**Background**

Builders of inspection machines and small manipulators fit their own equipment to a bought mobile base. We supply such bases to them and need an electric tracked chassis with two front flippers, driven by radio, for stairs in plants and public buildings. We expect to sell 120 a year.

The maker is a builder of small special vehicles. It has sheet-metal, welding, machining and assembly shops, and regular suppliers for castings, mouldings, gears, rubber goods, surface treatment, electronics and drive components.

**Goals**

- Carry 50 kg on the level, on stairs of 35 degrees with 180 mm risers, and while the flippers raise the nose.
- Travel at 0.6 m/s or more on the level, and turn on the spot with the payload aboard.
- Swing the flippers through a quarter turn in 4 s or less, and hold them with the power off.
- Weigh no more than 60 kg without payload, so that two people can lift it.
- Have an emergency stop within reach from behind, which cuts the drives and holds the vehicle on a stair. Loss of radio must also stop it.
- Let a technician reach the battery without unwiring the controls.

**Constraints**

- Length with flippers forward: 1,200 mm at most, for stair landings.
- Width: 1,000 mm at most.
- Height without payload, flippers level: 400 mm at most, to pass under pipework.
- Clearance under the hull: 40 mm or more.
- Payloads bolt to six M6 threads on a flat top face: two rows of three at 58 mm pitch, the rows 317 mm apart.
- Customers already charge lithium packs of 25.9 V nominal. The motors may be rated at 1,000 W in all.
- Floors are dry, with dust and grit.

---

**What the stair asks**

1. **Loaded mass.** I size the drives for 118 kg: 50 kg of payload and an estimated 68 kg of chassis.
   - Standing on 35 degrees takes 118 × 9.81 × sin 35° = 664 N. At the tracks' cord radius of 118.3 mm that is 39 N m a side.
   - Climbing, with a tenth of the ground load lost in tracks and rollers, takes 45 N m a side.
   - Turning on the spot at a friction of 1.0 takes 1,158 × 0.58 / 4 / 0.48 × 0.118 = 41 N m a side, or 48 with the same tenth lost.

2. **Wheels and wheelbase.**
   - The flipper reducer's foot lies 82 mm below the front axis and so sets the hull floor. With 21 mm of track under the wheel, a 200 mm wheel would leave only 32 mm under the reducer's screw heads. I choose 228 mm, which leaves 45.6 mm and takes 16 track lugs at 46.5 mm.
   - A 180 mm riser at 35 degrees puts the nosings 314 mm apart. The 580 mm wheelbase alone can rest on a single nosing. With the flippers' lower runs in line, the tracks bear over 845 mm, always on two.

**Two motions on one front axis**

3. **Where the flippers pivot.** An axis ahead of the main tracks would add 135 + 135 = 270 mm and make the vehicle 1,333 mm long. I put the flippers outboard, on the drive axis. Main and flipper sprockets then share one shaft, and the flipper tracks need no drive of their own. The tip wheel sits 271 mm out. Its tread clears a 180 mm nosing once the arm is 27 degrees up.

4. **Hollow drive shaft.** Each is C45, 40 mm outside and 27 mm inside, in two sealed 6008 bearings either side of the main track. A 25 mm flipper shaft runs through it. The inner bearing locates the shaft beside its chain.

5. **Track motors beside the axis.** A motor on the axis would block the flipper shaft, so a 06B chain with 15 and 30 teeth connects them.
   - Laid end to end, the 220 mm motors would widen the vehicle to about 1,096 mm. They lie one behind the other, with chains of 50 and 74 links.
   - Each 400 W motor gives 1.27 N m × 25 × 0.88 × 2 × 0.96 = 53.6 N m, rated 53, at 60 rpm, against 45 needed. Peak is 93 N m.
   - Rated chain pull is 28 N m / 22.9 mm = 1.2 kN. A 6002 bearing on the end of the motor shaft relieves the gearhead.
   - The 2 N m brake holds 2 × 25 × 2 = 100 N m a side, against 39.

6. **One flipper drive.** Separate drives would let each flipper move alone but add 5.4 kg, and mass is already short. One 200 W motor, a 20:1 head and a 30:1 worm reducer turn both.
   - At the worm's starting efficiency of 0.45 they give 0.64 × 20 × 0.88 × 30 × 0.45 = 152 N m, rated 150, at 5 rpm.
   - With the payload centred between its threads, I estimate the centre of mass 130 mm ahead of the wheelbase's middle. Raising the nose then takes 1,158 × 420 / 851 × 0.271 = 155 N m, less about 15 for the flippers' own weight: about 140 N m.
   - Shocks can make the worm creep, so the motor has a brake.

7. **Overload.** A friction limiter in the reducer slips at 240 N m. If one arm takes it all, the outer 20.4 mm neck of its shaft, hollowed by the M10 hub thread, sees 16 × 240,000 × 20.4 / (π × (20.4⁴ − 10⁴)) = 153 MPa in torsion. I use quenched and tempered 42CrMo4, which yields at about 430 MPa in shear. Splined sleeves join the half shafts to the centre shaft and let the reducer stand up to 1 mm off the axis.

**Keeping the tracks on**

8. **Guidance.** Each track has two rows of drive lugs. A 28 mm rib on every sprocket and tip wheel runs between them with 2 mm of play a side. Seven 45 mm rollers a side back the lower run. Flared tooth gaps and a groove round the sprocket's rib leave room for grit.

9. **Tension.** Both idlers sit on one cross tube, which two M8 bolts push back from the hull. Slotted rear plates then clamp it. Travel is 25 mm in and 8 mm out. One tube keeps the idlers parallel, but the main tracks must come in matched pairs. Each tip axle slides 20 mm in and 8 mm out in its arm.

**Hull, power and stop**

10. **Structure.** A welded 3 mm 5052 hull stands between two 127 mm square 6063 tubes. Dowels locate wall, beam and front bracket, since both drive shaft bearings must share an axis. A cross rib 27 mm behind the rear payload row carries the deck there.

11. **Battery low.** Under the drivers in the control box, the 72 mm pack would raise the height from 350 to 422 mm. It lies on the hull floor instead. It is a 25.9 V, 20 Ah pack that gives 100 A at most, behind a 60 A fuse.

12. **Stop circuit.** The rear button's closed contact feeds the contactor coil, the drivers' enable inputs and the brakes. Pressing it cuts the motors and sets every brake without the controller. On loss of radio the controller's software is to stop the vehicle, but if that hung, the vehicle could drive on. So a watchdog relay on the control board, in the button's line, drops out by itself 0.5 s after either valid radio signals or the controller's pulse cease. At full speed that is 0.74 × 0.5 = 0.37 m before the relay drops; the brakes' delay and the stopping distance come on top and have to be measured. Coil, brakes and precharge put 0.2 + 1.3 + 1.2 = 2.7 A at most through its 5 A contact. After a drop-out, the controller must close the contactor again only with the radio's sticks at rest. Its software isn't in the model yet and has to be written.

13. **Cables.** Motor and battery leads run through the hull, the track motors' in clips on its floor, to four keyed plugs under the box. The deck lifts off with its box shut. No cable crosses the flipper joint.

**Making 120 a year**

- Hull, deck, arms, brackets and box: laser-cut sheet and plate, bent where needed, so a change needs no new tool. Holes close to a bend are drilled after it.
- Beams, channels and cross tube: sawn from stock sections and drilled in jigs.
- Sprockets, idlers and tip wheels: cast PA6, turned, with the sprockets' gaps milled. 480 sprockets a year don't repay a mould of this size. Aluminium hubs carry the bearings and keys.
- Shafts: turned, with ground journals on the drive and flipper shafts; flipper and centre shaft splines are hobbed.
- Bought: tracks, gear motors, reducer, chains, rollers, bearings, seals, battery, drivers, contactor and fittings.

**Assembly and service**

1. Press nuts and studs into the hull plates, weld and coat. Bolt on the dowelled beams with their rollers.
2. Build each drive shaft with its inner block on the bench and bolt it in; add the chain wheel.
3. Lower in the flipper drive, then the track motors, and close the chains.
4. Fit main sprockets and idler carriage, loop on the main tracks, then add rear plates and front brackets.
5. Fit flipper sprockets, half shafts, flipper tracks, tip wheels and arms; tension.
6. Strap in the battery, latch the plugs, its own last, and screw down the deck.
7. Fit and wire the box panels, then the cover, which carries no leads.

To reach the battery, undo eight deck screws and four plugs. To change a flipper track, take the arm off: the tip's inward travel doesn't lift the lugs clear.

**Check against the brief**

| Target | Verdict |
|---|---|
| 50 kg on the level and on 35 degree stairs | Torque met: 53 N m rated against 45; grip and balance to be tested, the deck's strength under a jolted payload to be worked out |
| 50 kg while raising the nose | To be tested: 150 N m rated against 140; with the tracks braked an estimated 180, within the 220 peak only |
| 0.6 m/s | Met: 0.74 m/s |
| Turn on the spot | To be tested: 48 N m against 53 rated with the load spread evenly; 90 if it rests on the track ends alone, within the 93 peak only |
| Quarter turn in 4 s, held with power off | Met: 3 s at 30 deg/s; the brake's 1 × 20 × 30 = 600 N m exceeds the limiter's 240, which governs, against 180 at most |
| 60 kg | Missed: about 68 kg (hull 36.4, idler carriage 2.7, drive shafts 11.8, flippers 13.2, idlers 4.0). About 8 kg must come out. The solid flipper shafts, nylon wheels, arms and beams weigh only 2.6 + 8.4 + 1.5 + 2.4 = 14.9 kg, so hull, tracks and drives must get lighter too; what each can give without losing needed strength has to be worked out |
| Stop from behind; radio loss | Cut-off met, by a button 305 mm up on the rear panel; brakes hold 100 N m a side against 39; grip on the stair to be tested. Radio loss to be tested: the watchdog relay drops out after 0.5 s, or 0.37 m at full speed |
| Battery access | Met, once a heavy payload is off the deck |
| Length 1,200 mm | Met: 1,063, or 1,079 with all take-up used |
| Width 1,000 mm | Met: 902 over the tip bolts |
| Height 400 mm | Met: 350.5 |
| Clearance 40 mm | Met: 45.6 under the reducer's screw heads |
| Payload threads | Met: M6 clinch nuts at the given places; the box's front foot begins 12 mm behind the rear row, so payload feet there must be short and low, and a base wider than 294 mm must clear the deck screws' 6 mm heads |
| 25.9 V, 1,000 W | Met: 25.9 V pack, 2 × 400 + 200 W; the buyer must say whether customers' chargers fit the 7 A GX16 socket |
| Dry, dusty floors | Missed: the box's open slots let dust in and need filters, with the drivers' cooling worked out anew; tracks and chains to be tested in grit. The box isn't rainproof either |

Trade-offs I accept: the flippers move only together, and there is no suspension. Still open: the main switch and charge socket need a hand's room before the box, but the rear payload row is only 32 mm ahead of it. Unless the buyer's payloads can leave that room, both must move to the rear panel.

To the buyer: the model that follows is still the 68 kg chassis. I won't release it for sale until the weight and the box's dust filters are put right, the controller's software is written, the place of main switch and charge socket is settled, and the calculations and tests still open in the table are passed.

design.py (build123d, millimetres) builds the pieces and their assembly, and ends with product, the parts list, where each made piece names the folder of its shop programs. Its other words: bodies: what moves as one, the first standing still; joins: how the copies of a body hold; joints: a tree, each at 0 in the pose drawn; after: joints that move first; holds_by: the pair that keeps a setting, or hand, or load; couples: gears, screws, belts and cables; rolls: how it runs on the floor; cables: drawn only; order: each copy with the way it comes from, and how far; show: about six seconds of the product at work; along: threaded on before the wire is fixed; carries: the load of its use; yearly: how many are made in a year; spec: the ratings, loads, sizes and flows of such a product; drives: what moves each axis; tools: tool points with their payload; unit: two parts of one bought reducer or screw. Part 1 of 4:

FILE: design.py
"""Electric tracked chassis with two front flippers. X runs to the flippers, Y to the left, Z up."""

import math

from build123d import *


# ---------------------------------------------------------------- axes
WHEELBASE = 580
FRONT, REAR = WHEELBASE / 2, -WHEELBASE / 2
WHEEL_D, TIP_D = 228, 112
FLIPPER_L = 271  # pivot to tip wheel
FLIPPER_ANGLE = 82  # up from straight ahead
DRIVE_TURN = 22.5  # where the drive shafts' keys point
TRACK_SLACK, TIP_SLACK = 25, 20  # the tensioners' travel inward, to slacken a track
TAKE_UP = 8  # outward, for a run-in track: 0.75 % of a main track and 1.4 % of a flipper's; the tracks are drawn at the longest that they are bought
SIDES = (1, -1)  # left, right

# ---------------------------------------------------------------- sheet and plate, in the stock's gauges
THIN, SHEET, PLATE, THICK, STOUT = 1.52, 3.04, 6.35, 7.94, 9.53
THIN_BEND, SHEET_BEND = 2, 4  # inside radii
EDGE_BREAK = 0.3  # cut edges that a hand meets are tumbled or, on deck and arms, chamfered so much; it isn't drawn
CLEAR = {3: 3.4, 4: 4.5, 5: 5.5, 6: 6.6, 8: 9, 10: 11}  # clearance holes
PITCH = {3: 0.5, 4: 0.7, 5: 0.8, 6: 1, 8: 1.25, 10: 1.5}
TAP_DRILL = {3: 2.5, 4: 3.3, 5: 4.2, 6: 5, 8: 6.8, 10: 8.5}
CLINCH = {3: (4.2, 6.3, 1.5), 4: (5.4, 7.9, 2), 5: (6.4, 8.7, 2), 6: (8.7, 11, 4), 8: (10.5, 12.7, 5.5)}  # hole, body, height

# ---------------------------------------------------------------- tracks
TRACK_W, TRACK_Y, TRACK_LUGS = 100, 240, 41
FLIPPER_W, FLIPPER_Y, FLIPPER_LUGS = 75, 356, 24
BELT, CORD = 6, 4.3  # carcass thickness; the cords' height in it
TRACK_ARCH = 20  # the stiff upper run stands this high over the wheels
LUG_H, LUG_BASE, LUG_TOP, LUG_END = 15, 25, 16, 3  # tread lug: height, length at foot and crown, draft of its ends
NOTCH_DEEP, NOTCH_TOP, NOTCH_FLOOR = 7, 9, 3  # three notches part each lug into four blocks
RIB_W, RIB_H, RIB_PITCH, RIBS = 1.8, 1, 4.2, 4  # fine ribs between the lugs
TOOTH_H, TOOTH_BASE, TOOTH_TOP = 15, 29, 17  # drive lugs inside the loop
GUIDE_W, GUIDE_PLAY = 28, 2  # every sprocket and tip wheel has a rib between the two rows of drive lugs, which guides the track
TRACK_TOOTH_W, FLIPPER_TOOTH_W = 15, 11  # width of a row
AXLE_Z = WHEEL_D / 2 + BELT + LUG_H

# ---------------------------------------------------------------- side beams and their plates
BEAM, BEAM_WALL, BEAM_L, BEAM_X = 127, 3.175, 290, 5
HULL_Y = 170  # outside of the hull's walls
BEAM_Y = HULL_Y + BEAM  # outside of the beams
DECK_Z = AXLE_Z + BEAM / 2
BOLT_ARC = [(93, 33), (111, 13), (111, -13), (93, -33)]  # the four bolts of each plate, from the beam's middle
BEAM_BOLTS = [(way * x, z) for way in (1, -1) for x, z in BOLT_ARC]
BEAM_NUT_KNURL = 0.2  # by which the nuts' knurled shanks exceed their holes
HULL_BOLTS = [(x, z) for x, z in BEAM_BOLTS if abs(z) == BOLT_ARC[0][1]]  # beam to hull
DOWEL, DOWEL_L, DOWEL_DEEP, DOWELS = 6, 12, 5, [(137, -32), (137, 32)]  # hull, beam and front bracket are pinned together, which lines up the front axis
DOWEL_SLOT = 7  # side plates and brackets take the first dowel in a round hole and the second in a slot that points at it
SPARE_D, SPARE_HOLES = 6, [(10 + 36 * k, -25) for k in (-1, 0, 1)]
PLATE_W, PLATE_LAP = 86, 74  # width of the outer plates; where they end, from the beam's middle
REAR_PLATE_L = BEAM_X - PLATE_LAP - 2 - REAR
BRACKET_L, BRACKET_D = FRONT - BEAM_X - PLATE_LAP + 6, 110

# ---------------------------------------------------------------- road rollers: they back the lower run between its drive lugs
ROLLER_D, ROLLER_W, ROLLER_SLEEVE, ROLLER_PIN = 45, 17, (8, 12, 18.6), (8, 26, 1.5)  # sleeve: bore, outside, length; spring pin: diameter, length, wall
ROLLERS, ROLLER_PITCH, ROLLER_Z = 7, 60, LUG_H + BELT + ROLLER_D / 2
ROLLER_X = [ROLLER_PITCH * (k - (ROLLERS - 1) / 2) for k in range(ROLLERS)]
CHANNEL_W, CHANNEL_H, CHANNEL_WALL, CHANNEL_L, CHANNEL_Z = 25.4, 38.1, 3.175, 380, AXLE_Z - BEAM / 2
CHANNEL_SCREWS = [ROLLER_PITCH * k for k in (-1.5, -0.5, 0.5, 1.5)]
CHANNEL_HOLES = [(x - BEAM_X, way * (TRACK_Y - HULL_Y - BEAM / 2)) for x in CHANNEL_SCREWS for way in SIDES]

# ---------------------------------------------------------------- hull and deck
HULL_FRONT, HULL_REAR, DECK_REAR = 346, -241, -283  # the rear wall stands clear of the drivers' nuts under the deck
WORM_DROP = 82  # from the flipper axis to the reducer's foot
FLOOR_Z = AXLE_Z - WORM_DROP
HULL_LOW, HULL_TOP, HULL_IN = FLOOR_Z - SHEET, DECK_Z - SHEET, HULL_Y - SHEET
FLANGE_Y, HORN_Z = 140, 165  # inner edge of the walls' top flanges; underside of their rear horns
CROSS_RIB_X, CROSS_RIB_H, CROSS_RIB_LEG = -40, 50, 20  # ties the walls and carries the middle of the deck
FLOOR_RIB_Y, FLOOR_RIB_H = 47, 42  # two ribs beside the reducer lead its torque into the front wall and the cross rib
DECK_SCREW_Y, DECK_SCREW_X = 152, (-200, -24, 152, 328)
DECK_SCREWS = [(x, side * DECK_SCREW_Y) for side in SIDES for x in DECK_SCREW_X]
PAYLOAD_X, PAYLOAD_PITCH = (307, -10), 58  # M6 in clinch nuts; the second row lies close to the box
PAYLOAD_HOLES = [(x, PAYLOAD_PITCH * k) for x in PAYLOAD_X for k in (-1, 0, 1)]
CONNECTOR_X, CONNECTOR_D, CONNECTOR_HOLE, MOTOR_LEAD_Y = -66, 28, 28.3, 82  # under the box: all leads of the hull unplug from the deck
CONNECTOR_Y = {"left": -MOTOR_LEAD_Y, "right": MOTOR_LEAD_Y, "flipper": -14, "battery": 34}
CONNECTORS = [(CONNECTOR_X, y) for y in CONNECTOR_Y.values()]
CONNECTOR_UP, CONNECTOR_NOSE, CONNECTOR_DOWN = 12, 20, 56  # from the deck's top: the socket's back, its nose, the plug's back

# ---------------------------------------------------------------- drive shaft line
SHAFT_D, SHAFT_BORE, SHAFT_Y0, SHAFT_Y1 = 40, 27, 118, 408.3
SHAFT_SEAT, SHAFT_SLIDE, SHAFT_LAND = SHAFT_D + 0.01, SHAFT_D - 0.02, 45  # k5 under the inner bearing only; g6 for all that slides on; the seal's land is the shoulder of both
BUSH_D, BUSH_L, BUSH_FLANGE = 28, 21.5, (35, 1.5)  # carries the flipper shaft, takes its inward thrust and shuts the hollow shaft
SHAFT_CLIP, SHAFT_GROOVE, SHAFT_GROOVE_W = 1.75, 37.5, 1.85  # DIN 471 40
SHAFT_NUT, SHAFT_PITCH, SHAFT_RELIEF, SHAFT_RELIEF_W = (58, 9), 1.5, 37.7, 4  # M40 x 1.5: the nut clamps both hubs and the outer bearing against the land
KEY_W, KEY_H, KEY_SUNK, KEY_RISE = 8, 7, 4, 3.3  # DIN 6885 8 x 7
BIG_D, BIG_W = 68, 15  # bearing 6008
SEAL_D, SEAL_W = 62, 7
BLOCK_NOSE, BLOCK_FACE, BLOCK_L, BLOCK_SEAT = 6, 14, 28.5, 7.5  # along a bearing block, from its seal end
BLOCK_D, BLOCK_SPIGOT, BLOCK_PCD = 106, 78, 92
BLOCK_PLAY = 0.04  # f7 in the bored H7 seats of side plate and bracket
BLOCK_CLIP, BLOCK_GROOVE, BLOCK_GROOVE_W = 2.5, 71, 2.65  # DIN 472 68
BLOCK_OUTSIDE = [(72, 0, 0.5), (72, BLOCK_NOSE), (BLOCK_D, BLOCK_NOSE, 0.5), (BLOCK_D, BLOCK_FACE, 0.5), (BLOCK_SPIGOT - BLOCK_PLAY, BLOCK_FACE), (BLOCK_SPIGOT - BLOCK_PLAY, BLOCK_L, 1)]
BLOCK_BORE = [(SEAL_D, 0, 0.6), (SEAL_D, BLOCK_SEAT), (BIG_D, BLOCK_SEAT), (BIG_D, BLOCK_L, 0.6)]
INNER_BLOCK_Y, OUTER_BLOCK_Y = HULL_Y + BLOCK_FACE, BEAM_Y - BLOCK_FACE  # their seal ends
# Both bearings lie between a shoulder and a circlip: the inner one locates the shaft beside its chain, and the front bracket gives sideways by what the lengths scatter
INNER_BEARING_Y, OUTER_BEARING_Y = INNER_BLOCK_Y - BLOCK_SEAT - BIG_W, OUTER_BLOCK_Y + BLOCK_SEAT
SPROCKET_W, SPROCKET_WEB, SPROCKET_DISH, SPROCKET_TEETH = 66, 12, 166, 16
GULLET_R, GULLET_DEEP, GULLET_FLARE = 9, 24, 24  # radius of its floor, depth, lean of each flank
GULLET_W = (SPROCKET_W - GUIDE_W) / 2  # from each face to the rib
DIRT_GROOVE_D, DIRT_GROOVE_W = 184, 16  # parts the rib into two flanges
LIMITER = (6.4, 12, SPROCKET_WEB)  # the bolts tighten on steel sleeves, not on the nylon
HUB_BOSS, HUB_PROUD, HUB_D, HUB_FLANGE, HUB_SLEEVE, HUB_PCD = 64, 9, 124, 9, 52, 108
MAIN_HUB_Y = TRACK_Y - SPROCKET_W / 2 - HUB_PROUD  # boss ends: the main hub faces in, the flipper's out
FLIPPER_HUB_Y = FLIPPER_Y + SPROCKET_W / 2 + HUB_PROUD
HUB_L, HUB_SEAT = OUTER_BEARING_Y - MAIN_HUB_Y, HUB_PROUD + SPROCKET_WEB
HUB_OUTSIDE = [(HUB_BOSS - 0.1, 0, 1), (HUB_BOSS - 0.1, HUB_SEAT), (HUB_D, HUB_SEAT, 0.5), (HUB_D, HUB_SEAT + HUB_FLANGE, 0.5), (HUB_SLEEVE, HUB_SEAT + HUB_FLANGE), (HUB_SLEEVE, HUB_L, 1)]
HUB_BORE = [(SHAFT_D, 0, 0.4), (SHAFT_D, HUB_L, 0.4)]
SPROCKET_OUTSIDE = [(WHEEL_D, 0, 1), (WHEEL_D, SPROCKET_W, 1)]
SPROCKET_BORE = [(HUB_BOSS, 0), (HUB_BOSS, SPROCKET_WEB, 0.6), (SPROCKET_DISH, SPROCKET_WEB), (SPROCKET_DISH, SPROCKET_W, 1)]
GUIDE_D = 222
CHAIN_PITCH, CHAIN_ROLLER, CHAIN_TOOTH, CHAIN_WHEEL, CHAIN_PINION = 9.525, 6.35, 5.3, 30, 15  # 06B-1
CHAIN_LINKS = {1: 50, -1: 74}  # the motors lie one behind the other
CHAIN_WHEEL_L, CHAIN_SPACER, CHAIN_SPACER_TUBE = 28, 10, (47.625, 40.4)  # the wheel's hub points inward; a spacer lies between it and the bearing
CHAIN_Y = INNER_BEARING_Y - CHAIN_SPACER - CHAIN_TOOTH / 2
SHAFT_CLIP_Y = INNER_BEARING_Y - CHAIN_SPACER - CHAIN_WHEEL_L - SHAFT_CLIP
CHAIN_KEY, HUB_KEYS = (138, 25), [(222, 40), (364, 40)]  # middle and length
SHAFT_L, SEAT_FROM, LAND_FROM, LAND_TO = [y - SHAFT_Y0 for y in (SHAFT_Y1, INNER_BEARING_Y, INNER_BEARING_Y + BIG_W, MAIN_HUB_Y)]  # from the inner end
THREAD_FROM, GROOVE_FROM = FLIPPER_HUB_Y - SHAFT_Y0, SHAFT_CLIP_Y + SHAFT_CLIP - SHAFT_GROOVE_W - SHAFT_Y0
SHAFT_OUTSIDE = [(SHAFT_SLIDE, 0, 0.6), (SHAFT_SLIDE, SEAT_FROM), (SHAFT_SEAT, SEAT_FROM), (SHAFT_SEAT, LAND_FROM), (SHAFT_LAND, LAND_FROM, 0.8), (SHAFT_LAND, LAND_TO, 0.3),
                 (SHAFT_SLIDE, LAND_TO), (SHAFT_SLIDE, THREAD_FROM), (SHAFT_D, THREAD_FROM), (SHAFT_D, SHAFT_L, 1)]
BUSH_SEAT = SHAFT_L - BUSH_L
SHAFT_INSIDE = [(SHAFT_BORE, 0), (SHAFT_BORE, BUSH_SEAT), (BUSH_D, BUSH_SEAT), (BUSH_D, SHAFT_L, 1)]

# ---------------------------------------------------------------- motors and worm reducer
MOTOR, MOTOR_L, MOTOR_RISE, MOTOR_PILOT, MOTOR_PCD, MOTOR_TAP = 60, 220, 16, 40, 52, 12
MOTOR_SHAFT, MOTOR_SHAFT_L, MOTOR_KEY, MOTOR_GLAND, BRAKE = 15, 42, 15, 46, (76, 37)
MOTOR_Z = AXLE_Z + MOTOR_RISE
PINION_BEARING = (20.4, 32, 9)  # 6002, inner ring, outside, width: on the shaft's end it takes three quarters of the chain's pull, 1.2 kN rated and 2 kN at peak
MOTOR_SLIDE = MOTOR_SHAFT - 0.02  # g6: that bearing slides on and is bonded, so no pressing force goes through the gearhead
POST, POST_BORE, POST_L, POST_STUD = 15.875, 8.5, 28, (8, 60)  # three studs clamp motor plate, posts and pinion plate to the wall
PINION_PLATE_Y = HULL_IN - STOUT
MOTOR_Y = PINION_PLATE_Y - POST_L - PLATE  # the gearhead's face
POSTS, POST_SLOT = [(-38, 22), (-38, -22), (44, -12)], 6  # from the motor's axis; the slots tension the chain, by nuts that a spanner reaches from above
MOTOR_PLATE, MOTOR_NOSE = (-52, 32, 68), (58, 26)  # from, to, height; the nose round the front post passes between the beam's bolts
WORM_CENTRES, WORM_R, WORM_HALF, WORM_REAR, WORM_FACE = 50, 52, 43, 60, 68
WORM_FEET = [(x, y) for x in (-40, 40) for y in (-35, 35)]
WORM_FLANGE, WORM_SCREWS = (76, 56, 8), [(y, z) for y in (-32, 32) for z in (-19, 19)]
SLEEVE_D, SLEEVE_HALF, SLIP_NUT = 40, 46, (52, 10)  # the hollow output, and the torque limiter's nut on its left end
SWING_MOTOR, SWING_MOTOR_L, SWING_SHAFT, SWING_SHAFT_L = 56, 205, 11, 23
RING_D, RING_W, READER, READER_SCREW = 64, 10, (25, 35, 10), (17, 14)
READER_R, READER_STANDOFF = RING_D / 2 + 0.6, 12  # the read head stands on the right floor rib, under the ring

# ---------------------------------------------------------------- flippers
# A centre shaft in the reducer drives both half shafts through splined sleeves. Each half shaft rests on its bush and, with play, on that spline alone,
# so it follows a reducer that stands up to 1 mm off the axis
AXIS_D, AXIS_Y0 = 25, 80
AXIS_SLIDE = AXIS_D - 0.03  # f7
SPLINE_MODULE, SPLINE_TEETH, SPLINE_ANGLE, SPLINE_PLAY = 1, 23, 25, 0.03  # involute; the play is on each flank
SPLINE_D, SPLINE_ROOT, SPLINE_BORE, SPLINE_MAJOR = 24.6, 20.5, 21, 24.9  # tips and roots on the shafts; tips and roots in the bores
SPLINE_L, NECK_D, NECK_L = 20, 20.4, 11  # a neck behind each spline lets the hob run out
CENTRE_HALF, CENTRE_KEY = AXIS_Y0 - 1, 90
CENTRE_OUTSIDE = [(SPLINE_D, -CENTRE_HALF, 1), (SPLINE_D, SPLINE_L - CENTRE_HALF), (AXIS_SLIDE, SPLINE_L + NECK_L - CENTRE_HALF), (AXIS_SLIDE, CENTRE_HALF - SPLINE_L - NECK_L),
                  (SPLINE_D, CENTRE_HALF - SPLINE_L), (SPLINE_D, CENTRE_HALF, 1)]
CENTRE_SPLINES, CENTRE_NECKS = [(-CENTRE_HALF, SPLINE_L), (CENTRE_HALF - SPLINE_L, SPLINE_L)], [SPLINE_L - CENTRE_HALF, CENTRE_HALF - SPLINE_L - NECK_L]
THRUST, END_PLAY = (25.2, 40, 2), 0.2
COUPLING_D, COUPLING_Y, COUPLING_PILOT, COUPLING_SCREW_L = 40, FLOOR_RIB_Y + READER_STANDOFF, 6, 10
COUPLING_L, COUPLING_SCREW_Y = SHAFT_Y0 - THRUST[2] - COUPLING_Y, AXIS_Y0 + SPLINE_L + NECK_L / 2  # its set screw bears in the neck and sets the arm's end play; the teeth keep the shaft in
COUPLING_OUTSIDE = [(COUPLING_D, 0, 0.6), (COUPLING_D, COUPLING_L, 0.3)]
COUPLING_BORE = [(SPLINE_BORE, 0, 0.8), (SPLINE_BORE, COUPLING_L - COUPLING_PILOT), (AXIS_D, COUPLING_L - COUPLING_PILOT), (AXIS_D, COUPLING_L, 0.6)]
ARM_Y, ARM_ROOT, ARM_TIP_W, ARM_L = SHAFT_Y1 + BUSH_FLANGE[1] + END_PLAY, 100, 76, 324
ARM_SPIGOT, ARM_HUB_L, ARM_BOSS_L, ARM_PCD, ARM_SINK = 44, 21, 27, 80, 2.24 * 6
ARM_PILOT, ARM_DRAW = 3, 1  # the hub sits on the journal and against its shoulder; the shaft ends short of the washer, so the M10 clamps it there
ARM_HUB_OUTSIDE = [(ARM_SPIGOT - 0.3, 0, 0.6), (ARM_SPIGOT - 0.3, STOUT), (ARM_ROOT, STOUT, 0.5), (ARM_ROOT, ARM_HUB_L, 1), (ARM_SPIGOT, ARM_HUB_L), (ARM_SPIGOT, ARM_BOSS_L, 1)]
ARM_HUB_BORE = [(AXIS_D, 0, 0.5), (AXIS_D, ARM_PILOT), (SPLINE_BORE, ARM_PILOT), (SPLINE_BORE, ARM_BOSS_L, 0.5)]
AXIS_L, AXIS_SHOULDER, AXIS_THREAD = ARM_Y + ARM_BOSS_L - ARM_DRAW - AXIS_Y0, ARM_Y + ARM_PILOT - AXIS_Y0, (10, 18)
AXIS_OUTSIDE = [(SPLINE_D, 0, 1), (SPLINE_D, SPLINE_L), (AXIS_SLIDE, SPLINE_L), (AXIS_SLIDE, AXIS_SHOULDER + NECK_L), (SPLINE_D, AXIS_SHOULDER + NECK_L), (SPLINE_D, AXIS_L, 0.6)]
AXIS_SPLINES, AXIS_NECKS = [(0, SPLINE_L), (AXIS_SHOULDER + NECK_L, AXIS_L - AXIS_SHOULDER - NECK_L)], [SPLINE_L, AXIS_SHOULDER]
SMALL_BORE, SMALL_D, SMALL_W, SMALL_RING = 20, 42, 12, 27  # bearing 6004
WHEEL_BORE, WHEEL_FLANGE, WHEEL_SEAT, WHEEL_SHOULDER = 48, 3, SMALL_D - 0.02, 37  # each nylon wheel is screwed to an aluminium hub, with an N7 seat at either end
WHEEL_THREAD = (5, 14)
TIP_W, TIP_GROOVE_D, TIP_SEAT = 70, 78, (5, 66)  # the bearings lie between the seat's ends
TIP_GROOVE = FLIPPER_TOOTH_W + 2 * GUIDE_PLAY
TIP_GROOVES = [(TIP_W - GUIDE_W) / 2 - TIP_GROOVE, (TIP_W + GUIDE_W) / 2]
TIP_Y = FLIPPER_Y - TIP_W / 2
TIP_OUTSIDE = [(TIP_D, 0, 1), (TIP_D, TIP_W, 1)]
TIP_BORE = [(SMALL_D, 0, 0.6), (SMALL_D, TIP_SEAT[0] - 0.5), (WHEEL_BORE, TIP_SEAT[0] - 0.5), (WHEEL_BORE, TIP_W, 0.6)]
TIP_HUB, TIP_HUB_PCD = (74, TIP_W + WHEEL_FLANGE - TIP_SEAT[1], TIP_W + WHEEL_FLANGE - TIP_SEAT[0]), 63  # flange; from it to the first bearing; length
TIP_AXLE_Y, TIP_PIN, TIP_FLANGE = TIP_Y + TIP_SEAT[0] + 0.8, 16, 44  # the flange bears on the arm on both sides of the slot, and takes the overhung wheel's moment
TIP_AXLE_L = ARM_Y + 9 - TIP_AXLE_Y
TIP_SHOULDER, TIP_COLLAR = TIP_Y + TIP_SEAT[1] - TIP_AXLE_Y, ARM_Y - TIP_AXLE_Y
TIP_AXLE_OUTSIDE = [(SMALL_BORE, 0, 0.6), (SMALL_BORE, TIP_SHOULDER), (SMALL_RING, TIP_SHOULDER, 0.3), (SMALL_RING, TIP_COLLAR - 8), (TIP_FLANGE, TIP_COLLAR - 8, 0.5), (TIP_FLANGE, TIP_COLLAR, 0.5), (TIP_PIN, TIP_COLLAR), (TIP_PIN, TIP_AXLE_L, 0.5)]
TIP_AXLE_THREADS = [(8, 17), (10, 21)]  # inner and outer end: size and depth
TIP_SLOT, TIP_TRAVEL = FLIPPER_L + (TAKE_UP - TIP_SLACK) / 2, TIP_SLACK + TAKE_UP  # middle and length of the slots
TIP_ENTRY = 85  # so much nearer the sprocket, the tip wheel passes sideways between the drive lugs of its track
TIP_PLATE_L, TIP_PLATE_W, TIP_LUG, TIP_LUG_W, TIP_TAPER = 86, 56, 22, 24, 24
TIP_SCREWS = [(248, -19), (248, 19)]
PULL, PULL_EYE, PULL_EYE_D = (41, 22.225, 19.05), 11, 10.5  # tension block; its eye from the lower end
PULL_Y = ARM_Y + STOUT + SHEET

# ---------------------------------------------------------------- idlers and cross tube
IDLER_W, IDLER_RIM, IDLER_CORE, IDLER_BOSS, IDLER_DISH = 96, 15, 90, 124, (170, 7)
IDLER_STEP, IDLER_ROUND = 3, 3  # the bosses stand proud of the rims; the outer edges of both are rounded
IDLER_Y = TRACK_Y - IDLER_W / 2 - IDLER_STEP
IDLER_L, IDLER_SEAT = BEAM_Y - 2 - IDLER_Y, 100
IDLER_OUTSIDE = [(IDLER_BOSS, 0), (IDLER_BOSS, IDLER_STEP), (WHEEL_D, IDLER_STEP), (WHEEL_D, IDLER_STEP + IDLER_W), (IDLER_BOSS, IDLER_STEP + IDLER_W),
                 (IDLER_BOSS, IDLER_W + 2 * IDLER_STEP), (76, IDLER_W + 2 * IDLER_STEP), (76, IDLER_L, 1)]
IDLER_BORE = [(WHEEL_BORE, 0, 0.6), (WHEEL_BORE, IDLER_SEAT + 0.5), (36, IDLER_SEAT + 0.5), (36, IDLER_L, 0.5)]
IDLER_HUB, IDLER_HUB_PCD = (100, WHEEL_FLANGE, WHEEL_FLANGE + IDLER_SEAT), 78  # flange; from it to the first bearing; length
TUBE, TUBE_WALL, TUBE_HALF = 38.1, 3.175, 180
TUBE_HOLES, TUBE_HOLE_D, TENSION_Y, TENSION_BOLT = [50 * k for k in range(-3, 4)], 6, 160, 90
PLUG_D, PLUG_L = 31.6, 45  # the axle's end in the tube
REAR_AXLE_Y = TUBE_HALF - PLUG_L
REAR_AXLE_L, REAR_SHOULDER = BEAM_Y + 7 - REAR_AXLE_Y, IDLER_Y - REAR_AXLE_Y
REAR_AXLE_OUTSIDE = [(PLUG_D, 0, 1), (PLUG_D, PLUG_L), (37, PLUG_L, 0.5), (37, PLUG_L + 4, 0.5), (SMALL_RING, PLUG_L + 4), (SMALL_RING, REAR_SHOULDER, 0.3), (SMALL_BORE, REAR_SHOULDER), (SMALL_BORE, REAR_AXLE_L, 0.6)]
REAR_AXLE_THREAD = (10, 20)
SPACER_TUBE = (25.4, 20.4)
IDLER_SPACER, TIP_SPACER, COLLAR = IDLER_SEAT - 2 * SMALL_W, TIP_SEAT[1] - TIP_SEAT[0] - 2 * SMALL_W, BEAM_Y - IDLER_Y - IDLER_SEAT
END_WASHER, TIP_WASHER = (10.5, 40, 3), (8.4, 23, 4)  # the tip's washer spans the bearing's bore, so it is thick and hard; its screw is tightened to 10 N m

# ---------------------------------------------------------------- control box
BOX_X, BOX_L, BOX_W, BOX_H, BOX_FOOT = -159.5, 235, 226, 152, 18
COVER, COVER_BEND = 2.28, 2.5  # gauge and inside radius: with all its vents, a thinner cover is too limp to be tumbled
BOX_SCREWS = [(x, side * (BOX_W / 2 + 11)) for side in SIDES for x in (8 - BOX_L / 2, BOX_L / 2 - 8)]
TOP_VENT, TOP_SLOT, TOP_PITCH, TOP_SLOTS = 98, 2.2, 9, 13  # slanting slots in a square patch
SIDE_SLOT, SIDE_PITCH, SIDE_ROWS, SIDE_LOW = 3, 5.75, 20, 28
SIDE_SPANS = [[(-99, -14), (14, 99)], [(-78, -2), (2, 78)]]  # rows take these in turn
PANEL_H, PANEL_FLANGE, PANEL_SCREW, PANEL_ROWS = BOX_H - COVER - COVER_BEND, 18, 11, (40, 125)
PANEL_PLAY = 0.2  # on each side, for the coats and the bends
PANEL_FOOT, PANEL_FOOT_W, PANEL_RELIEF = 20, 160, 2  # each panel is screwed to the deck by a foot that points ahead
PANEL_FOOT_X, PANEL_FOOT_Y = 12, {1: 70, -1: 38}  # its screws, on the front and rear panel
STOP_AT, STOP_HOLE, STOP_DEEP = (-68, 106), 22.3, 47  # places on the panels: y, and height over the deck
GAUGE_AT, GAUGE, GAUGE_CUT, GAUGE_SCREW, GAUGE_DEEP = (0, 118), (72, 44, 8), (52, 34), 31, 18
SWITCH_AT, SOCKET_AT, ANTENNA_AT = (47, 122), (0, 122), (-45, 126)  # on the front panel
SWITCH_DEEP, SWITCH_STUD, SOCKET_DEEP, ANTENNA_DEEP = 43, 9, 12, 12
SWITCH_NOTCH = (3.2, 24.1)  # IEC 60947-5-1: the notch that keeps the main switch from turning

# ---------------------------------------------------------------- electrics inside the box and hull
BATTERY, BATTERY_X, STRAP_W, STRAP_FOOT, STRAP_LIP = (120, 175, 72), -172, 50, 24, 22
PAD, PAD_SQUEEZE, PAD_Y, STRAP_GAP = (46, 30, 8), 2.5, 68, 0.8  # two foam pads press the pack down, close to the strap's legs; the gap is to its largest size
STRAP_TOP = BATTERY[2] + PAD[2] - PAD_SQUEEZE
STRAP_STUDS = [(x, side * (BATTERY[1] / 2 + 16)) for side in SIDES for x in (-14, 14)]
TRACK_DRIVER_AT, TRACK_DRIVER, SWING_DRIVER_AT, SWING_DRIVER = (-215, 36), (80, 140, 36), (-215, -72), (80, 68, 30)
TERMINAL_H, TERMINAL_X = 22, 33
TRACK_TERMINALS = {"right motor": (1, 49), "right hall": (1, 36), "left motor": (1, 22), "left hall": (1, 4), "minus": (1, -12), "plus": (1, -30), "signal": (1, -47), "plus out": (-1, -20), "minus out": (-1, -40)}
SWING_TERMINALS = {"motor": (1, 14), "hall": (1, 0), "signal": (1, -14), "plus": (-1, -12), "minus": (-1, 0), "minus out": (-1, 12)}
CONTACTOR_AT, CONTACTOR, CONTACTOR_EAR, CONTACTOR_STUD = (-150, 56), (40, 40, 46), 27, 11
FUSE_AT, FUSE, FUSE_EAR, FUSE_STUD = (-112, 53), (24, 58, 22), 36, 15
RECEIVER_AT, RECEIVER = (-146, 10), (44, 20, 14)
SMALL_FUSES, SMALL_FUSE = [(-108, 3.5), (-146, 100)], (26, 12, 14)  # for the board, and for its lead to the drivers' side of the contactor
BOARD_AT, BOARD, BOARD_HOLES, STANDOFF = (-130, -56), (72, 104, 1.6), [(x, y) for x in (-31, 31) for y in (-47, 47)], 10
BOARD_LIFT = STANDOFF - SHEET
WATCHDOG_AT, WATCHDOG = (BOARD_AT[0], BOARD_AT[1] - 30), (19, 15.5, 15.3)  # a relay on the board, between its rows of plugs
PLUG_X, PLUG_PITCH = 30, {"XH": 2.5, "XA": 2.5, "PH": 2, "VH": 3.96}  # JST series: only plugs of one pin-out are alike
BOARD_PLUGS = {"coil": (1, 36, "XA"), "right brake": (1, 23, "XH"), "flipper brake": (1, 10, "VH"), "gauge": (1, -3, "PH"), "left brake": (1, -16, "XH"), "encoder": (1, -32, "XH"),
               "receiver": (-1, 36, "XH"), "track driver": (-1, 19, "XH"), "supply": (-1, 1.5, "VH"), "flipper driver": (-1, -13, "XH"), "stop": (-1, -32, "XA")}
LEADS = {"power": (8, 4.5), "hall": (5, -2.5), "brake": (4, -7.5)}  # each motor's three cables: diameter, place in the bundle
CLIP_D, CLIP_T, CLIP_HX = 22, 1.4, 19
CLIPS = [(x, side) for side in SIDES for x in (-22, 5)]
CLIP_STUDS = [(x, side * (MOTOR_LEAD_Y + CLIP_HX)) for x, side in CLIPS]
BATTERY_LEADS = {"plus": 7.5, "minus": 0, "charge": -7}  # places in the bundle

BASE = (Align.CENTER, Align.CENTER, Align.MIN)
UNDER = (Align.CENTER, Align.CENTER, Align.MAX)
FLIP = Rot(180, 0, 0)


# ================================================================ helpers
def circle_of(pcd, count, start=0):
    """Points of a bolt circle."""
    return [(pcd / 2 * math.cos(a), pcd / 2 * math.sin(a)) for a in (math.radians(start + 360 * k / count) for k in range(count))]


BLOCK_SCREWS, HUB_BOLTS, ARM_SCREWS = circle_of(BLOCK_PCD, 4, 45), circle_of(HUB_PCD, 6, 30), circle_of(ARM_PCD, 6, 30)
TIP_HUB_SCREWS, IDLER_HUB_SCREWS, MOTOR_SCREWS = circle_of(TIP_HUB_PCD, 4, 45), circle_of(IDLER_HUB_PCD, 4, 15), circle_of(MOTOR_PCD, 4, 45)


def contour(corners, inside=False):
    """A turned outline as (radius, z), from corners (diameter, z, chamfer) that run from one end face to the other."""
    way = 1 if inside else -1
    points = [Vector(c[0] / 2, c[1]) for c in corners]
    points = [points[0] + Vector(way, 0), *points, points[-1] + Vector(way, 0)]
    line = []
    for corner, before, here, after in zip(corners, points, points[1:], points[2:]):
        line += [here + (other - here).normalized() * corner[2] for other in (before, after)] if len(corner) > 2 else [here]
    return [(p.X, p.Y) for p in line]


def half_section(outside, bore=None):
    """The sketch that a turned piece is revolved from."""
    inner = contour(bore, True) if bore else [(0, outside[0][1]), (0, outside[-1][1])]
    with BuildSketch(Plane.XZ) as section:
        Polygon(*contour(outside), *inner[::-1], align=None)
    return section.sketch


def folded(plane, points, thickness, radius):
    """The section of bent sheet, from the corners of its middle line."""
    with BuildSketch(plane) as section:
        with BuildLine():
            FilletPolyline(*points, radius=radius + thickness / 2)
        trace(line_width=thickness)
    return section.sketch


def tapped(size, depth):
    """A blind tapped hole below z = 0: the thread, and three pitches more of its core hole."""
    with BuildPart(mode=Mode.PRIVATE) as hole:
        Cylinder(size / 2, depth, align=UNDER)
        Cylinder(TAP_DRILL[size] / 2, depth + 3 * PITCH[size], align=UNDER)
    return hole.part


def keyway(diameter, middle, length):
    """The room of a key in a shaft along z, on its +x side."""
    with BuildPart(mode=Mode.PRIVATE) as room:
        with BuildSketch(key_seat(diameter, middle)):
            SlotOverall(length, KEY_W)
        extrude(amount=KEY_H)
    return room.part


def key_seat(diameter, middle):
    return Plane(origin=(diameter / 2 - KEY_SUNK, 0, middle), x_dir=(0, 0, 1), z_dir=(1, 0, 0))


def groove(floor, start, width):
    """The room of a groove round a shaft along z."""
    with BuildPart(mode=Mode.PRIVATE) as room:
        with BuildSketch(Plane.XY.offset(start)):
            Circle(WHEEL_D)
            Circle(floor / 2, mode=Mode.SUBTRACT)
        extrude(amount=width)
    return room.part


def spline_flank(root, tip, play, count=3):
    """Points (radius, degrees from the tooth's middle) up one flank of a spline tooth."""
    pitch = SPLINE_MODULE * SPLINE_TEETH / 2
    base = pitch * math.cos(math.radians(SPLINE_ANGLE))
    involute = lambda r: math.sqrt((r / base) ** 2 - 1) - math.acos(base / r) if r > base else 0
    radii = [(root + (tip - root) * k / (count - 1)) / 2 for k in range(count)]
    return [(r, math.degrees(math.pi / 2 / SPLINE_TEETH + play / pitch + involute(pitch) - involute(r))) for r in radii]


def spline_section(root, tip, play=0):
    """The section of a spline, with a tooth gap on +x."""
    flank, step = spline_flank(root, tip, play), 360 / SPLINE_TEETH
    with BuildSketch(mode=Mode.PRIVATE) as section:
        with BuildLine():
            for middle in (step * (k + 0.5) for k in range(SPLINE_TEETH)):
                rising, falling = [polar(r, middle - a) for r, a in flank], [polar(r, middle + a) for r, a in flank[::-1]]
                ThreePointArc(*rising)
                ThreePointArc(rising[-1], polar(tip / 2, middle), falling[0])
                ThreePointArc(*falling)
                ThreePointArc(falling[-1], polar(root / 2, middle + step / 2), polar(root / 2, middle + step - flank[0][1]))
        make_face()
    return section.sketch


def polar(radius, angle, centre=(0, 0)):
    return Vector(*centre) + Vector(radius, 0).rotate(Axis.Z, angle)


def across(side, x, y, z, turn=0):
    """A place on the left (1) or right (-1) whose z points outward and whose x is turned up from straight ahead."""
    return Plane(origin=(x, side * y, z), x_dir=(math.cos(math.radians(turn)), 0, math.sin(math.radians(turn))), z_dir=(0, side, 0)).location


def pitch_radius(teeth):
    return CHAIN_PITCH / 2 / math.sin(math.pi / teeth)


def chain_centres(links):
    """The distance between the chain wheels at which a chain of so many links is taut, and the lean of its runs."""
    centres = links * CHAIN_PITCH / 3
    for _ in range(20):
        lean = math.asin((pitch_radius(CHAIN_WHEEL) - pitch_radius(CHAIN_PINION)) / centres)
        wrapped = CHAIN_WHEEL * (0.5 + lean / math.pi) + CHAIN_PINION * (0.5 - lean / math.pi)
        centres = (links - wrapped) * CHAIN_PITCH / 2 / math.cos(lean)
    return centres, math.degrees(lean)


MOTOR_X = {side: FRONT - math.sqrt(chain_centres(links)[0] ** 2 - MOTOR_RISE ** 2) for side, links in CHAIN_LINKS.items()}


def chain_pins(side):
    """The pins of a chain, about the drive axis with y up, and the angle of a tooth gap of its pinion."""
    links = CHAIN_LINKS[side]
    centres, lean = chain_centres(links)
    toward = 180 - math.degrees(math.asin(MOTOR_RISE / centres))
    big, small = pitch_radius(CHAIN_WHEEL), pitch_radius(CHAIN_PINION)
    run, wrap = centres * math.cos(math.radians(lean)) / CHAIN_PITCH, CHAIN_PINION * (0.5 - lean / 180)
    ray = lambda r, angle: polar(r, toward + angle)
    first = (2 * run + wrap + (toward + lean - 90 - DRIVE_TURN) * CHAIN_WHEEL / 360) % 1
    pins = []
    for s in (first + k for k in range(links)):
        if s < run:
            pins.append(ray(big, 90 - lean) + ray(s * CHAIN_PITCH, -lean))
        elif s < run + wrap:
            gap = 90 - lean - (s - run) * 360 / CHAIN_PINION
            pins.append(ray(centres, 0) + ray(small, gap))
        elif s < 2 * run + wrap:
            pins.append(ray(centres, 0) + ray(small, lean - 90) - ray((s - run - wrap) * CHAIN_PITCH, lean))
        else:
            pins.append(ray(big, lean - 90 - (s - 2 * run - wrap) * 360 / CHAIN_WHEEL))
    return pins, toward + gap


# ================================================================ hull
def flange_notches():
    """Room for the side plates' flanges, in whatever runs across the hull."""
    under = HULL_TOP - SHEET
    with BuildSketch(Plane.YZ) as notches:
        Polygon((FLANGE_Y - 0.5, HULL_TOP), (FLANGE_Y - 0.5, under), (HULL_IN - SHEET_BEND, under), (HULL_IN, under - SHEET_BEND), (HULL_IN, HULL_TOP), align=None)
        mirror(about=Plane.YZ)
    return notches.sketch


def make_cross_rib():
    with BuildPart() as rib:
        with BuildSketch(Plane.YZ) as outline:
            with Locations((0, HULL_TOP)):
                Rectangle(2 * HULL_IN, CROSS_RIB_H, align=(Align.CENTER, Align.MAX))
            with Locations(*[(side * (FLOOR_RIB_Y + SHEET / 2), FLOOR_Z) for side in SIDES]):
                Rectangle(CROSS_RIB_LEG, HULL_TOP - FLOOR_Z, align=(Align.CENTER, Align.MIN))
            fillet(outline.vertices().group_by(Axis.Y)[1].filter_by(lambda v: abs(v.X) < FLANGE_Y), 8)
        extrude(amount=SHEET)
        extrude(flange_notches(), amount=SHEET, both=True, mode=Mode.SUBTRACT)
    return rib.part


READER_HOLES = [(FRONT + way * READER_SCREW[1], AXLE_Z - READER_R - READER_SCREW[0]) for way in SIDES]


def make_floor_rib():
    rear, front, top = CROSS_RIB_X + SHEET, HULL_FRONT - SHEET, FLOOR_Z + FLOOR_RIB_H
    with BuildPart() as rib:
        with BuildSketch(Plane.XZ):
            Polygon((rear, FLOOR_Z), (front - SHEET_BEND, FLOOR_Z), (front, FLOOR_Z + SHEET_BEND), (front, top), (rear, top), align=None)
            with Locations(*READER_HOLES):
                Circle(CLINCH[3][0] / 2, mode=Mode.SUBTRACT)
        extrude(amount=SHEET)
    return rib.part


def make_tray():
    rear, front, low = HULL_REAR + SHEET / 2, HULL_FRONT - SHEET / 2, HULL_LOW + SHEET / 2
    with BuildPart() as tray:
        extrude(folded(Plane.XZ, [(rear, HULL_TOP), (rear, low), (front, low), (front, HULL_TOP)], SHEET, SHEET_BEND), amount=HULL_IN, both=True)
        extrude(flange_notches(), amount=HULL_FRONT, both=True, mode=Mode.SUBTRACT)
        with BuildSketch(Plane.XY.offset(HULL_LOW)):
            with Locations(*[(FRONT + x, y) for x, y in WORM_FEET]):
                Circle(CLEAR[8] / 2)
            with Locations(*[(BATTERY_X + x, y) for x, y in STRAP_STUDS]):
                Circle(6 / 2)
            with Locations(*CLIP_STUDS):
                Circle(5 / 2)
        extrude(amount=SHEET, mode=Mode.SUBTRACT)
    return tray.part


def dowel_holes(x, y):
    """The round hole and the slot for the dowels of a beam whose middle lies at x, y."""
    with BuildSketch(mode=Mode.PRIVATE) as holes:
        with Locations(Vector(x, y) + DOWELS[0]):
            Circle(DOWEL / 2)
        with Locations(Vector(x, y) + DOWELS[1]):
            SlotOverall(DOWEL_SLOT, DOWEL, rotation=90)
    return holes.sketch


def side_plate(side):
    wall, top = side * (HULL_Y - SHEET / 2), HULL_TOP - SHEET / 2
    with BuildPart() as plate:
        extrude(folded(Plane.YZ, [(wall, HULL_LOW), (wall, top), (side * FLANGE_Y, top)], SHEET, SHEET_BEND), amount=HULL_FRONT + 1, both=True)
        with BuildSketch(Plane.XZ) as outline:
            Polygon((HULL_REAR, HULL_LOW), (HULL_FRONT, HULL_LOW), (HULL_FRONT, DECK_Z), (DECK_REAR, DECK_Z), (DECK_REAR, HORN_Z), (HULL_REAR, HORN_Z), align=None)
            fillet(outline.vertices().filter_by(lambda v: v.Y < HULL_TOP), SHEET + SHEET_BEND)
            with Locations((FRONT, AXLE_Z)):
                Circle(BLOCK_SPIGOT / 2, mode=Mode.SUBTRACT)
                with Locations(*BLOCK_SCREWS):
                    Circle(CLEAR[6] / 2, mode=Mode.SUBTRACT)
            with Locations(*[(BEAM_X + x, AXLE_Z + z) for x, z in HULL_BOLTS]):
                Circle(CLEAR[8] / 2, mode=Mode.SUBTRACT)
            add(dowel_holes(BEAM_X, AXLE_Z), mode=Mode.SUBTRACT)
            with Locations(*[(MOTOR_X[side] + x, MOTOR_Z + z) for x, z in POSTS]):
                Circle(POST_STUD[0] / 2, mode=Mode.SUBTRACT)
        extrude(amount=HULL_Y + 1, both=True, mode=Mode.INTERSECT)
        with Locations(*[(x, side * DECK_SCREW_Y, HULL_TOP) for x in DECK_SCREW_X]):
            Hole(CLINCH[6][0] / 2, SHEET)
    return plate.part


def make_left_side_plate():
    return side_plate(1)


def make_right_side_plate():
    return side_plate(-1)


def driver_holes(size):
    return [(x, y) for x in (7 - size[0] / 2, size[0] / 2 - 7) for y in (6 - size[1] / 2, size[1] / 2 - 6)]


UNIT_SCREWS = [(at[0] + x, at[1] + y) for at, holes in ((TRACK_DRIVER_AT, driver_holes(TRACK_DRIVER)), (SWING_DRIVER_AT, driver_holes(SWING_DRIVER)),
               (CONTACTOR_AT, [(0, -CONTACTOR_EAR), (0, CONTACTOR_EAR)]), (FUSE_AT, [(0, -FUSE_EAR), (0, FUSE_EAR)])) for x, y in holes]
BOARD_SCREWS = [(BOARD_AT[0] + x, BOARD_AT[1] + y) for x, y in BOARD_HOLES]
FOOT_SCREWS = [(BOX_X + x, y) for x, y in BOX_SCREWS]
PANEL_FOOT_SCREWS = [(BOX_X + way * BOX_L / 2 + PANEL_FOOT_X, side * y) for way, y in PANEL_FOOT_Y.items() for side in SIDES]


def make_deck():
    with BuildPart() as deck:
        with BuildSketch():
            with Locations(((HULL_FRONT + DECK_REAR) / 2, 0)):
                RectangleRounded(HULL_FRONT - DECK_REAR, 2 * HULL_Y - 0.6, 3)
            for d, places in ((CLEAR[6], DECK_SCREWS), (CLINCH[6][0], PAYLOAD_HOLES), (CONNECTOR_HOLE, CONNECTORS), (CLINCH[5][0], FOOT_SCREWS), (CLINCH[4][0], UNIT_SCREWS + PANEL_FOOT_SCREWS),
                              (CLINCH[3][0], BOARD_SCREWS)):
                with Locations(*places):
                    Circle(d / 2, mode=Mode.SUBTRACT)
        extrude(amount=SHEET)
    return deck.part


def make_side_beam():
    with BuildPart() as beam:
        with BuildSketch(Plane.YZ):
            Rectangle(BEAM, BEAM)
            Rectangle(BEAM - 2 * BEAM_WALL, BEAM - 2 * BEAM_WALL, mode=Mode.SUBTRACT)
        extrude(amount=BEAM_L / 2, both=True)
        with BuildSketch(Plane.XZ):  # both walls are drilled alike, so one beam serves either side
            with Locations(*BEAM_BOLTS):
                Circle(CLINCH[8][0] / 2)
            with Locations(*SPARE_HOLES):
                Circle(SPARE_D / 2)
            with Locations(*DOWELS):
                Circle(DOWEL / 2)
        extrude(amount=BEAM, both=True, mode=Mode.SUBTRACT)
        with Locations(*[(x, y, -BEAM / 2) for x, y in CHANNEL_HOLES]):
            Cylinder(CLINCH[6][0] / 2, BEAM_WALL, align=BASE, mode=Mode.SUBTRACT)
    return beam.part


def make_roller_channel():
    with BuildPart() as channel:
        with BuildSketch(Plane.YZ):
            Rectangle(CHANNEL_W, CHANNEL_H, align=(Align.CENTER, Align.MAX))
            with Locations((0, -CHANNEL_WALL)):
                Rectangle(CHANNEL_W - 2 * CHANNEL_WALL, CHANNEL_H, align=(Align.CENTER, Align.MAX), mode=Mode.SUBTRACT)
        extrude(amount=CHANNEL_L / 2, both=True)
        with BuildSketch(Plane.XZ):
            with Locations(*[(x, ROLLER_Z - CHANNEL_Z) for x in ROLLER_X]):
                Circle(ROLLER_PIN[0] / 2)
        extrude(amount=CHANNEL_W, both=True, mode=Mode.SUBTRACT)
        with Locations(*[(x, 0) for x in CHANNEL_SCREWS]):
            Hole(CLEAR[6] / 2, CHANNEL_WALL)
    return channel.part


def make_rear_plate():
    with BuildPart() as plate:
        with BuildSketch() as outline:
            Rectangle(REAR_PLATE_L, PLATE_W, align=(Align.MIN, Align.CENTER))
            fillet(outline.vertices().group_by(Axis.X)[-1], 3)
            Circle(PLATE_W / 2)
            Circle((SMALL_BORE + 0.3) / 2, mode=Mode.SUBTRACT)
            with Locations(*[(BEAM_X - x - REAR + (TAKE_UP - TRACK_SLACK) / 2, z) for x, z in BOLT_ARC]):
                SlotCenterToCenter(TRACK_SLACK + TAKE_UP, CLEAR[8], mode=Mode.SUBTRACT)
        extrude(amount=THICK)
    return plate.part


def make_front_bracket():
    with BuildPart() as bracket:
        with BuildSketch() as outline:
            Rectangle(BRACKET_L, PLATE_W, align=(Align.MAX, Align.CENTER))
            fillet(outline.vertices().group_by(Axis.X)[0], 3)
            Circle(BRACKET_D / 2)
            Circle(BLOCK_SPIGOT / 2, mode=Mode.SUBTRACT)
            with Locations(*BLOCK_SCREWS):
                Circle(CLEAR[6] / 2, mode=Mode.SUBTRACT)
            with Locations(*[(BEAM_X + x - FRONT, z) for x, z in BOLT_ARC]):
                Circle(CLEAR[8] / 2, mode=Mode.SUBTRACT)
        extrude(amount=THICK)
        extrude(dowel_holes(BEAM_X - FRONT, 0), amount=DOWEL_DEEP, mode=Mode.SUBTRACT)
    return bracket.part


def slotted_plate(thickness, bore, screws=()):
    """A plate that slides on the three studs of a motor."""
    (rear, front, height), (nose, nose_h) = MOTOR_PLATE, MOTOR_NOSE
    with BuildPart() as plate:
        with BuildSketch() as outline:
            with Locations((rear, 0)):
                Rectangle(front - rear, height, align=(Align.MIN, Align.CENTER))
            with Locations((0, POSTS[2][1])):
                Rectangle(nose, nose_h, align=(Align.MIN, Align.CENTER))
            fillet(outline.vertices(), 4)
            Circle(bore / 2, mode=Mode.SUBTRACT)
            with Locations(*POSTS):
                SlotCenterToCenter(POST_SLOT, CLEAR[POST_STUD[0]], mode=Mode.SUBTRACT)
        extrude(amount=thickness)
        for place in screws:
            with Locations(place):
                Hole(CLEAR[5] / 2)
    return plate.part


def make_motor_plate():
    return slotted_plate(PLATE, MOTOR_PILOT + 0.3, MOTOR_SCREWS)


def make_pinion_plate():
    return slotted_plate(STOUT, PINION_BEARING[1])


def make_motor_post():
    return spacer(POST_L, (POST, POST_BORE))

def make_battery_strap():
    leg, lip, top = BATTERY[1] / 2 + STRAP_GAP + THIN / 2, BATTERY[0] / 2 + STRAP_GAP + THIN / 2, STRAP_TOP + THIN / 2
    foot = BATTERY[1] / 2 + STRAP_FOOT
    with BuildPart() as strap:
        extrude(folded(Plane.YZ, [(-foot, THIN / 2), (-leg, THIN / 2), (-leg, top), (leg, top), (leg, THIN / 2), (foot, THIN / 2)], THIN, THIN_BEND), amount=STRAP_W / 2, both=True)
        extrude(folded(Plane.XZ, [(-lip, top - STRAP_LIP), (-lip, top), (lip, top), (lip, top - STRAP_LIP)], THIN, THIN_BEND), amount=STRAP_W / 2, both=True)
        with Locations(*STRAP_STUDS):
            Cylinder(CLEAR[6] / 2, THIN, align=BASE, mode=Mode.SUBTRACT)
    return strap.part


# ================================================================ drive shaft line
def make_bearing_block():
    with BuildPart() as block:
        revolve(half_section(BLOCK_OUTSIDE, BLOCK_BORE), Axis.Z)
        with Locations((0, 0, BLOCK_SEAT + BIG_W)):
            Cylinder(BLOCK_GROOVE / 2, BLOCK_GROOVE_W, align=BASE, mode=Mode.SUBTRACT)
        with Locations(*BLOCK_SCREWS):
            Hole(6 / 2)
    return block.part


def make_drive_shaft():
    with BuildPart() as shaft:
        revolve(half_section(SHAFT_OUTSIDE, SHAFT_INSIDE), Axis.Z)
        add(groove(SHAFT_GROOVE, GROOVE_FROM, SHAFT_GROOVE_W), mode=Mode.SUBTRACT)
        add(groove(SHAFT_RELIEF, THREAD_FROM - SHAFT_RELIEF_W, SHAFT_RELIEF_W), mode=Mode.SUBTRACT)
        for middle, length in [CHAIN_KEY, *HUB_KEYS]:
            add(keyway(SHAFT_D, middle - SHAFT_Y0, length), mode=Mode.SUBTRACT)
    return shaft.part


def make_chain_spacer():
    return spacer(CHAIN_SPACER, CHAIN_SPACER_TUBE)


def make_sprocket_hub():
    with BuildPart() as hub:
        revolve(half_section(HUB_OUTSIDE, HUB_BORE), Axis.Z)
        Box(SHAFT_D / 2 + KEY_RISE, KEY_W, HUB_L, align=(Align.MIN, Align.CENTER, Align.MIN), mode=Mode.SUBTRACT)
        with Locations(*HUB_BOLTS):
            Hole(6 / 2)
    return hub.part


def gullet(beyond=0):
    """One tooth gap on +x: the floor's middle, where the floor meets a flank, and that flank's end past the rim."""
    flare, centre = math.radians(GULLET_FLARE), WHEEL_D / 2 - GULLET_DEEP + GULLET_R
    foot = (centre - GULLET_R * math.sin(flare), GULLET_R * math.cos(flare))
    out = WHEEL_D / 2 + beyond
    return (centre - GULLET_R, 0), foot, (out, foot[1] + (out - foot[0]) * math.tan(flare))


def make_sprocket():
    floor, foot, mouth = gullet()
    with BuildPart() as sprocket:
        revolve(half_section(SPROCKET_OUTSIDE, SPROCKET_BORE), Axis.Z)
        with BuildSketch(mode=Mode.PRIVATE) as gap:
            with BuildLine():
                ThreePointArc(foot, floor, (foot[0], -foot[1]))
                Polyline((foot[0], -foot[1]), (mouth[0], -mouth[1]), mouth, foot)
            make_face()
        with BuildSketch(Plane.XY, Plane.XY.offset(SPROCKET_W - GULLET_W)):
            with PolarLocations(0, SPROCKET_TEETH):
                add(gap.sketch)
        extrude(amount=GULLET_W, mode=Mode.SUBTRACT)
        add(groove(DIRT_GROOVE_D, (SPROCKET_W - DIRT_GROOVE_W) / 2, DIRT_GROOVE_W), mode=Mode.SUBTRACT)
        with Locations(*HUB_BOLTS):
            Hole(LIMITER[1] / 2)
    return sprocket.part


def make_guide_disc():
    with BuildPart() as disc:
        with BuildSketch():
            Circle(GUIDE_D / 2)
            Circle((HUB_BOSS + 0.2) / 2, mode=Mode.SUBTRACT)
            with Locations(*HUB_BOLTS):
                Circle(CLEAR[6] / 2, mode=Mode.SUBTRACT)
        extrude(amount=SHEET)
    return disc.part


# ================================================================ idlers
def make_idler():
    with BuildPart() as idler:
        revolve(half_section(IDLER_OUTSIDE, IDLER_BORE), Axis.Z)
        with BuildSketch(Plane.XY.offset(IDLER_STEP), Plane.XY.offset(IDLER_STEP + IDLER_W - IDLER_DISH[1])):
            Circle(IDLER_DISH[0] / 2)
            Circle(IDLER_BOSS / 2, mode=Mode.SUBTRACT)
        extrude(amount=IDLER_DISH[1], mode=Mode.SUBTRACT)
        for d in (WHEEL_D, IDLER_BOSS):
            circles = idler.edges().filter_by(GeomType.CIRCLE).filter_by(lambda edge: abs(2 * edge.radius - d) < 0.01).sort_by(Axis.Z)
            fillet([circles[0], circles[-1]], IDLER_ROUND)
        add(groove(IDLER_CORE, IDLER_STEP + IDLER_RIM, IDLER_W - 2 * IDLER_RIM), mode=Mode.SUBTRACT)  # room for the drive lugs
        with Locations(*[Pos(x, y) * FLIP for x, y in IDLER_HUB_SCREWS]):
            add(tapped(*WHEEL_THREAD), mode=Mode.SUBTRACT)
    return idler.part


def wheel_hub_outlines(flange, first, length):
    sleeve, near, far = WHEEL_BORE - 0.05, first + SMALL_W, length - SMALL_W
    return ([(flange, 0, 0.5), (flange, WHEEL_FLANGE), (sleeve, WHEEL_FLANGE), (sleeve, length, 0.6)],
            [(WHEEL_SEAT, 0, 0.6), (WHEEL_SEAT, near), (WHEEL_SHOULDER, near), (WHEEL_SHOULDER, far), (WHEEL_SEAT, far), (WHEEL_SEAT, length, 0.6)])


def wheel_hub(sizes, screws):
    with BuildPart() as hub:
        revolve(half_section(*wheel_hub_outlines(*sizes)), Axis.Z)
        with Locations(*screws):
            Hole(CLEAR[5] / 2)
    return hub.part


def make_idler_hub():
    return wheel_hub(IDLER_HUB, IDLER_HUB_SCREWS)


def make_cross_tube():
    with BuildPart() as tube:
        with BuildSketch(Plane.XZ):
            Rectangle(TUBE, TUBE)
            Rectangle(TUBE - 2 * TUBE_WALL, TUBE - 2 * TUBE_WALL, mode=Mode.SUBTRACT)
        extrude(amount=TUBE_HALF, both=True)
        with Locations(*[(0, y, TUBE / 2) for y in TUBE_HOLES]):
            Hole(TUBE_HOLE_D / 2, TUBE_WALL)
        with Locations(*[Pos(0, side * TENSION_Y) * Rot(0, 90, 0) for side in SIDES]):
            Hole(CLEAR[8] / 2)
    return tube.part


def make_rear_axle():
    with BuildPart() as axle:
        revolve(half_section(REAR_AXLE_OUTSIDE), Axis.Z)
        with Locations((0, 0, REAR_AXLE_L)):
            add(tapped(*REAR_AXLE_THREAD), mode=Mode.SUBTRACT)
        with Locations(Pos(0, 0, TENSION_Y - REAR_AXLE_Y) * Rot(0, 90, 0)):
            Hole(8 / 2)
    return axle.part


def spacer_outlines(length, tube):
    return [(tube[0], 0, 0.3), (tube[0], length, 0.3)], [(tube[1], 0), (tube[1], length)]


def spacer(length, tube=SPACER_TUBE):
    with BuildPart() as sleeve:
        revolve(half_section(*spacer_outlines(length, tube)), Axis.Z)
    return sleeve.part


def make_idler_spacer():
    return spacer(IDLER_SPACER)


def make_tip_spacer():
    return spacer(TIP_SPACER)


def make_axle_collar():
    return spacer(COLLAR)


# ================================================================ flippers
def splined_shaft(outside, splines, necks):
    with BuildPart(mode=Mode.PRIVATE) as shaft:
        revolve(half_section(outside), Axis.Z)
        for start in necks:
            add(groove(NECK_D, start, NECK_L), mode=Mode.SUBTRACT)
        for start, length in splines:
            with BuildSketch(Plane.XY.offset(start)):
                Circle(AXIS_D)
                add(spline_section(SPLINE_ROOT, AXIS_D), mode=Mode.SUBTRACT)
            extrude(amount=length, mode=Mode.SUBTRACT)
    return shaft.part


def make_centre_shaft():
    with BuildPart() as shaft:
        add(splined_shaft(CENTRE_OUTSIDE, CENTRE_SPLINES, CENTRE_NECKS))
        add(keyway(AXIS_D, 0, CENTRE_KEY), mode=Mode.SUBTRACT)
    return shaft.part


def make_flipper_shaft():
    with BuildPart() as shaft:
        add(splined_shaft(AXIS_OUTSIDE, AXIS_SPLINES, AXIS_NECKS))
        with Locations((0, 0, AXIS_L)):
            add(tapped(*AXIS_THREAD), mode=Mode.SUBTRACT)
    return shaft.part


def make_coupling_sleeve():
    with BuildPart() as sleeve:
        revolve(half_section(COUPLING_OUTSIDE, COUPLING_BORE), Axis.Z)
        extrude(spline_section(SPLINE_BORE, SPLINE_MAJOR, SPLINE_PLAY), amount=COUPLING_L, dir=(0, 0, 1), mode=Mode.SUBTRACT)
        with Locations(Pos(0, 0, COUPLING_SCREW_Y - COUPLING_Y) * Rot(0, 90, 0)):
            Cylinder(8 / 2, COUPLING_D, align=BASE, mode=Mode.SUBTRACT)
    return sleeve.part
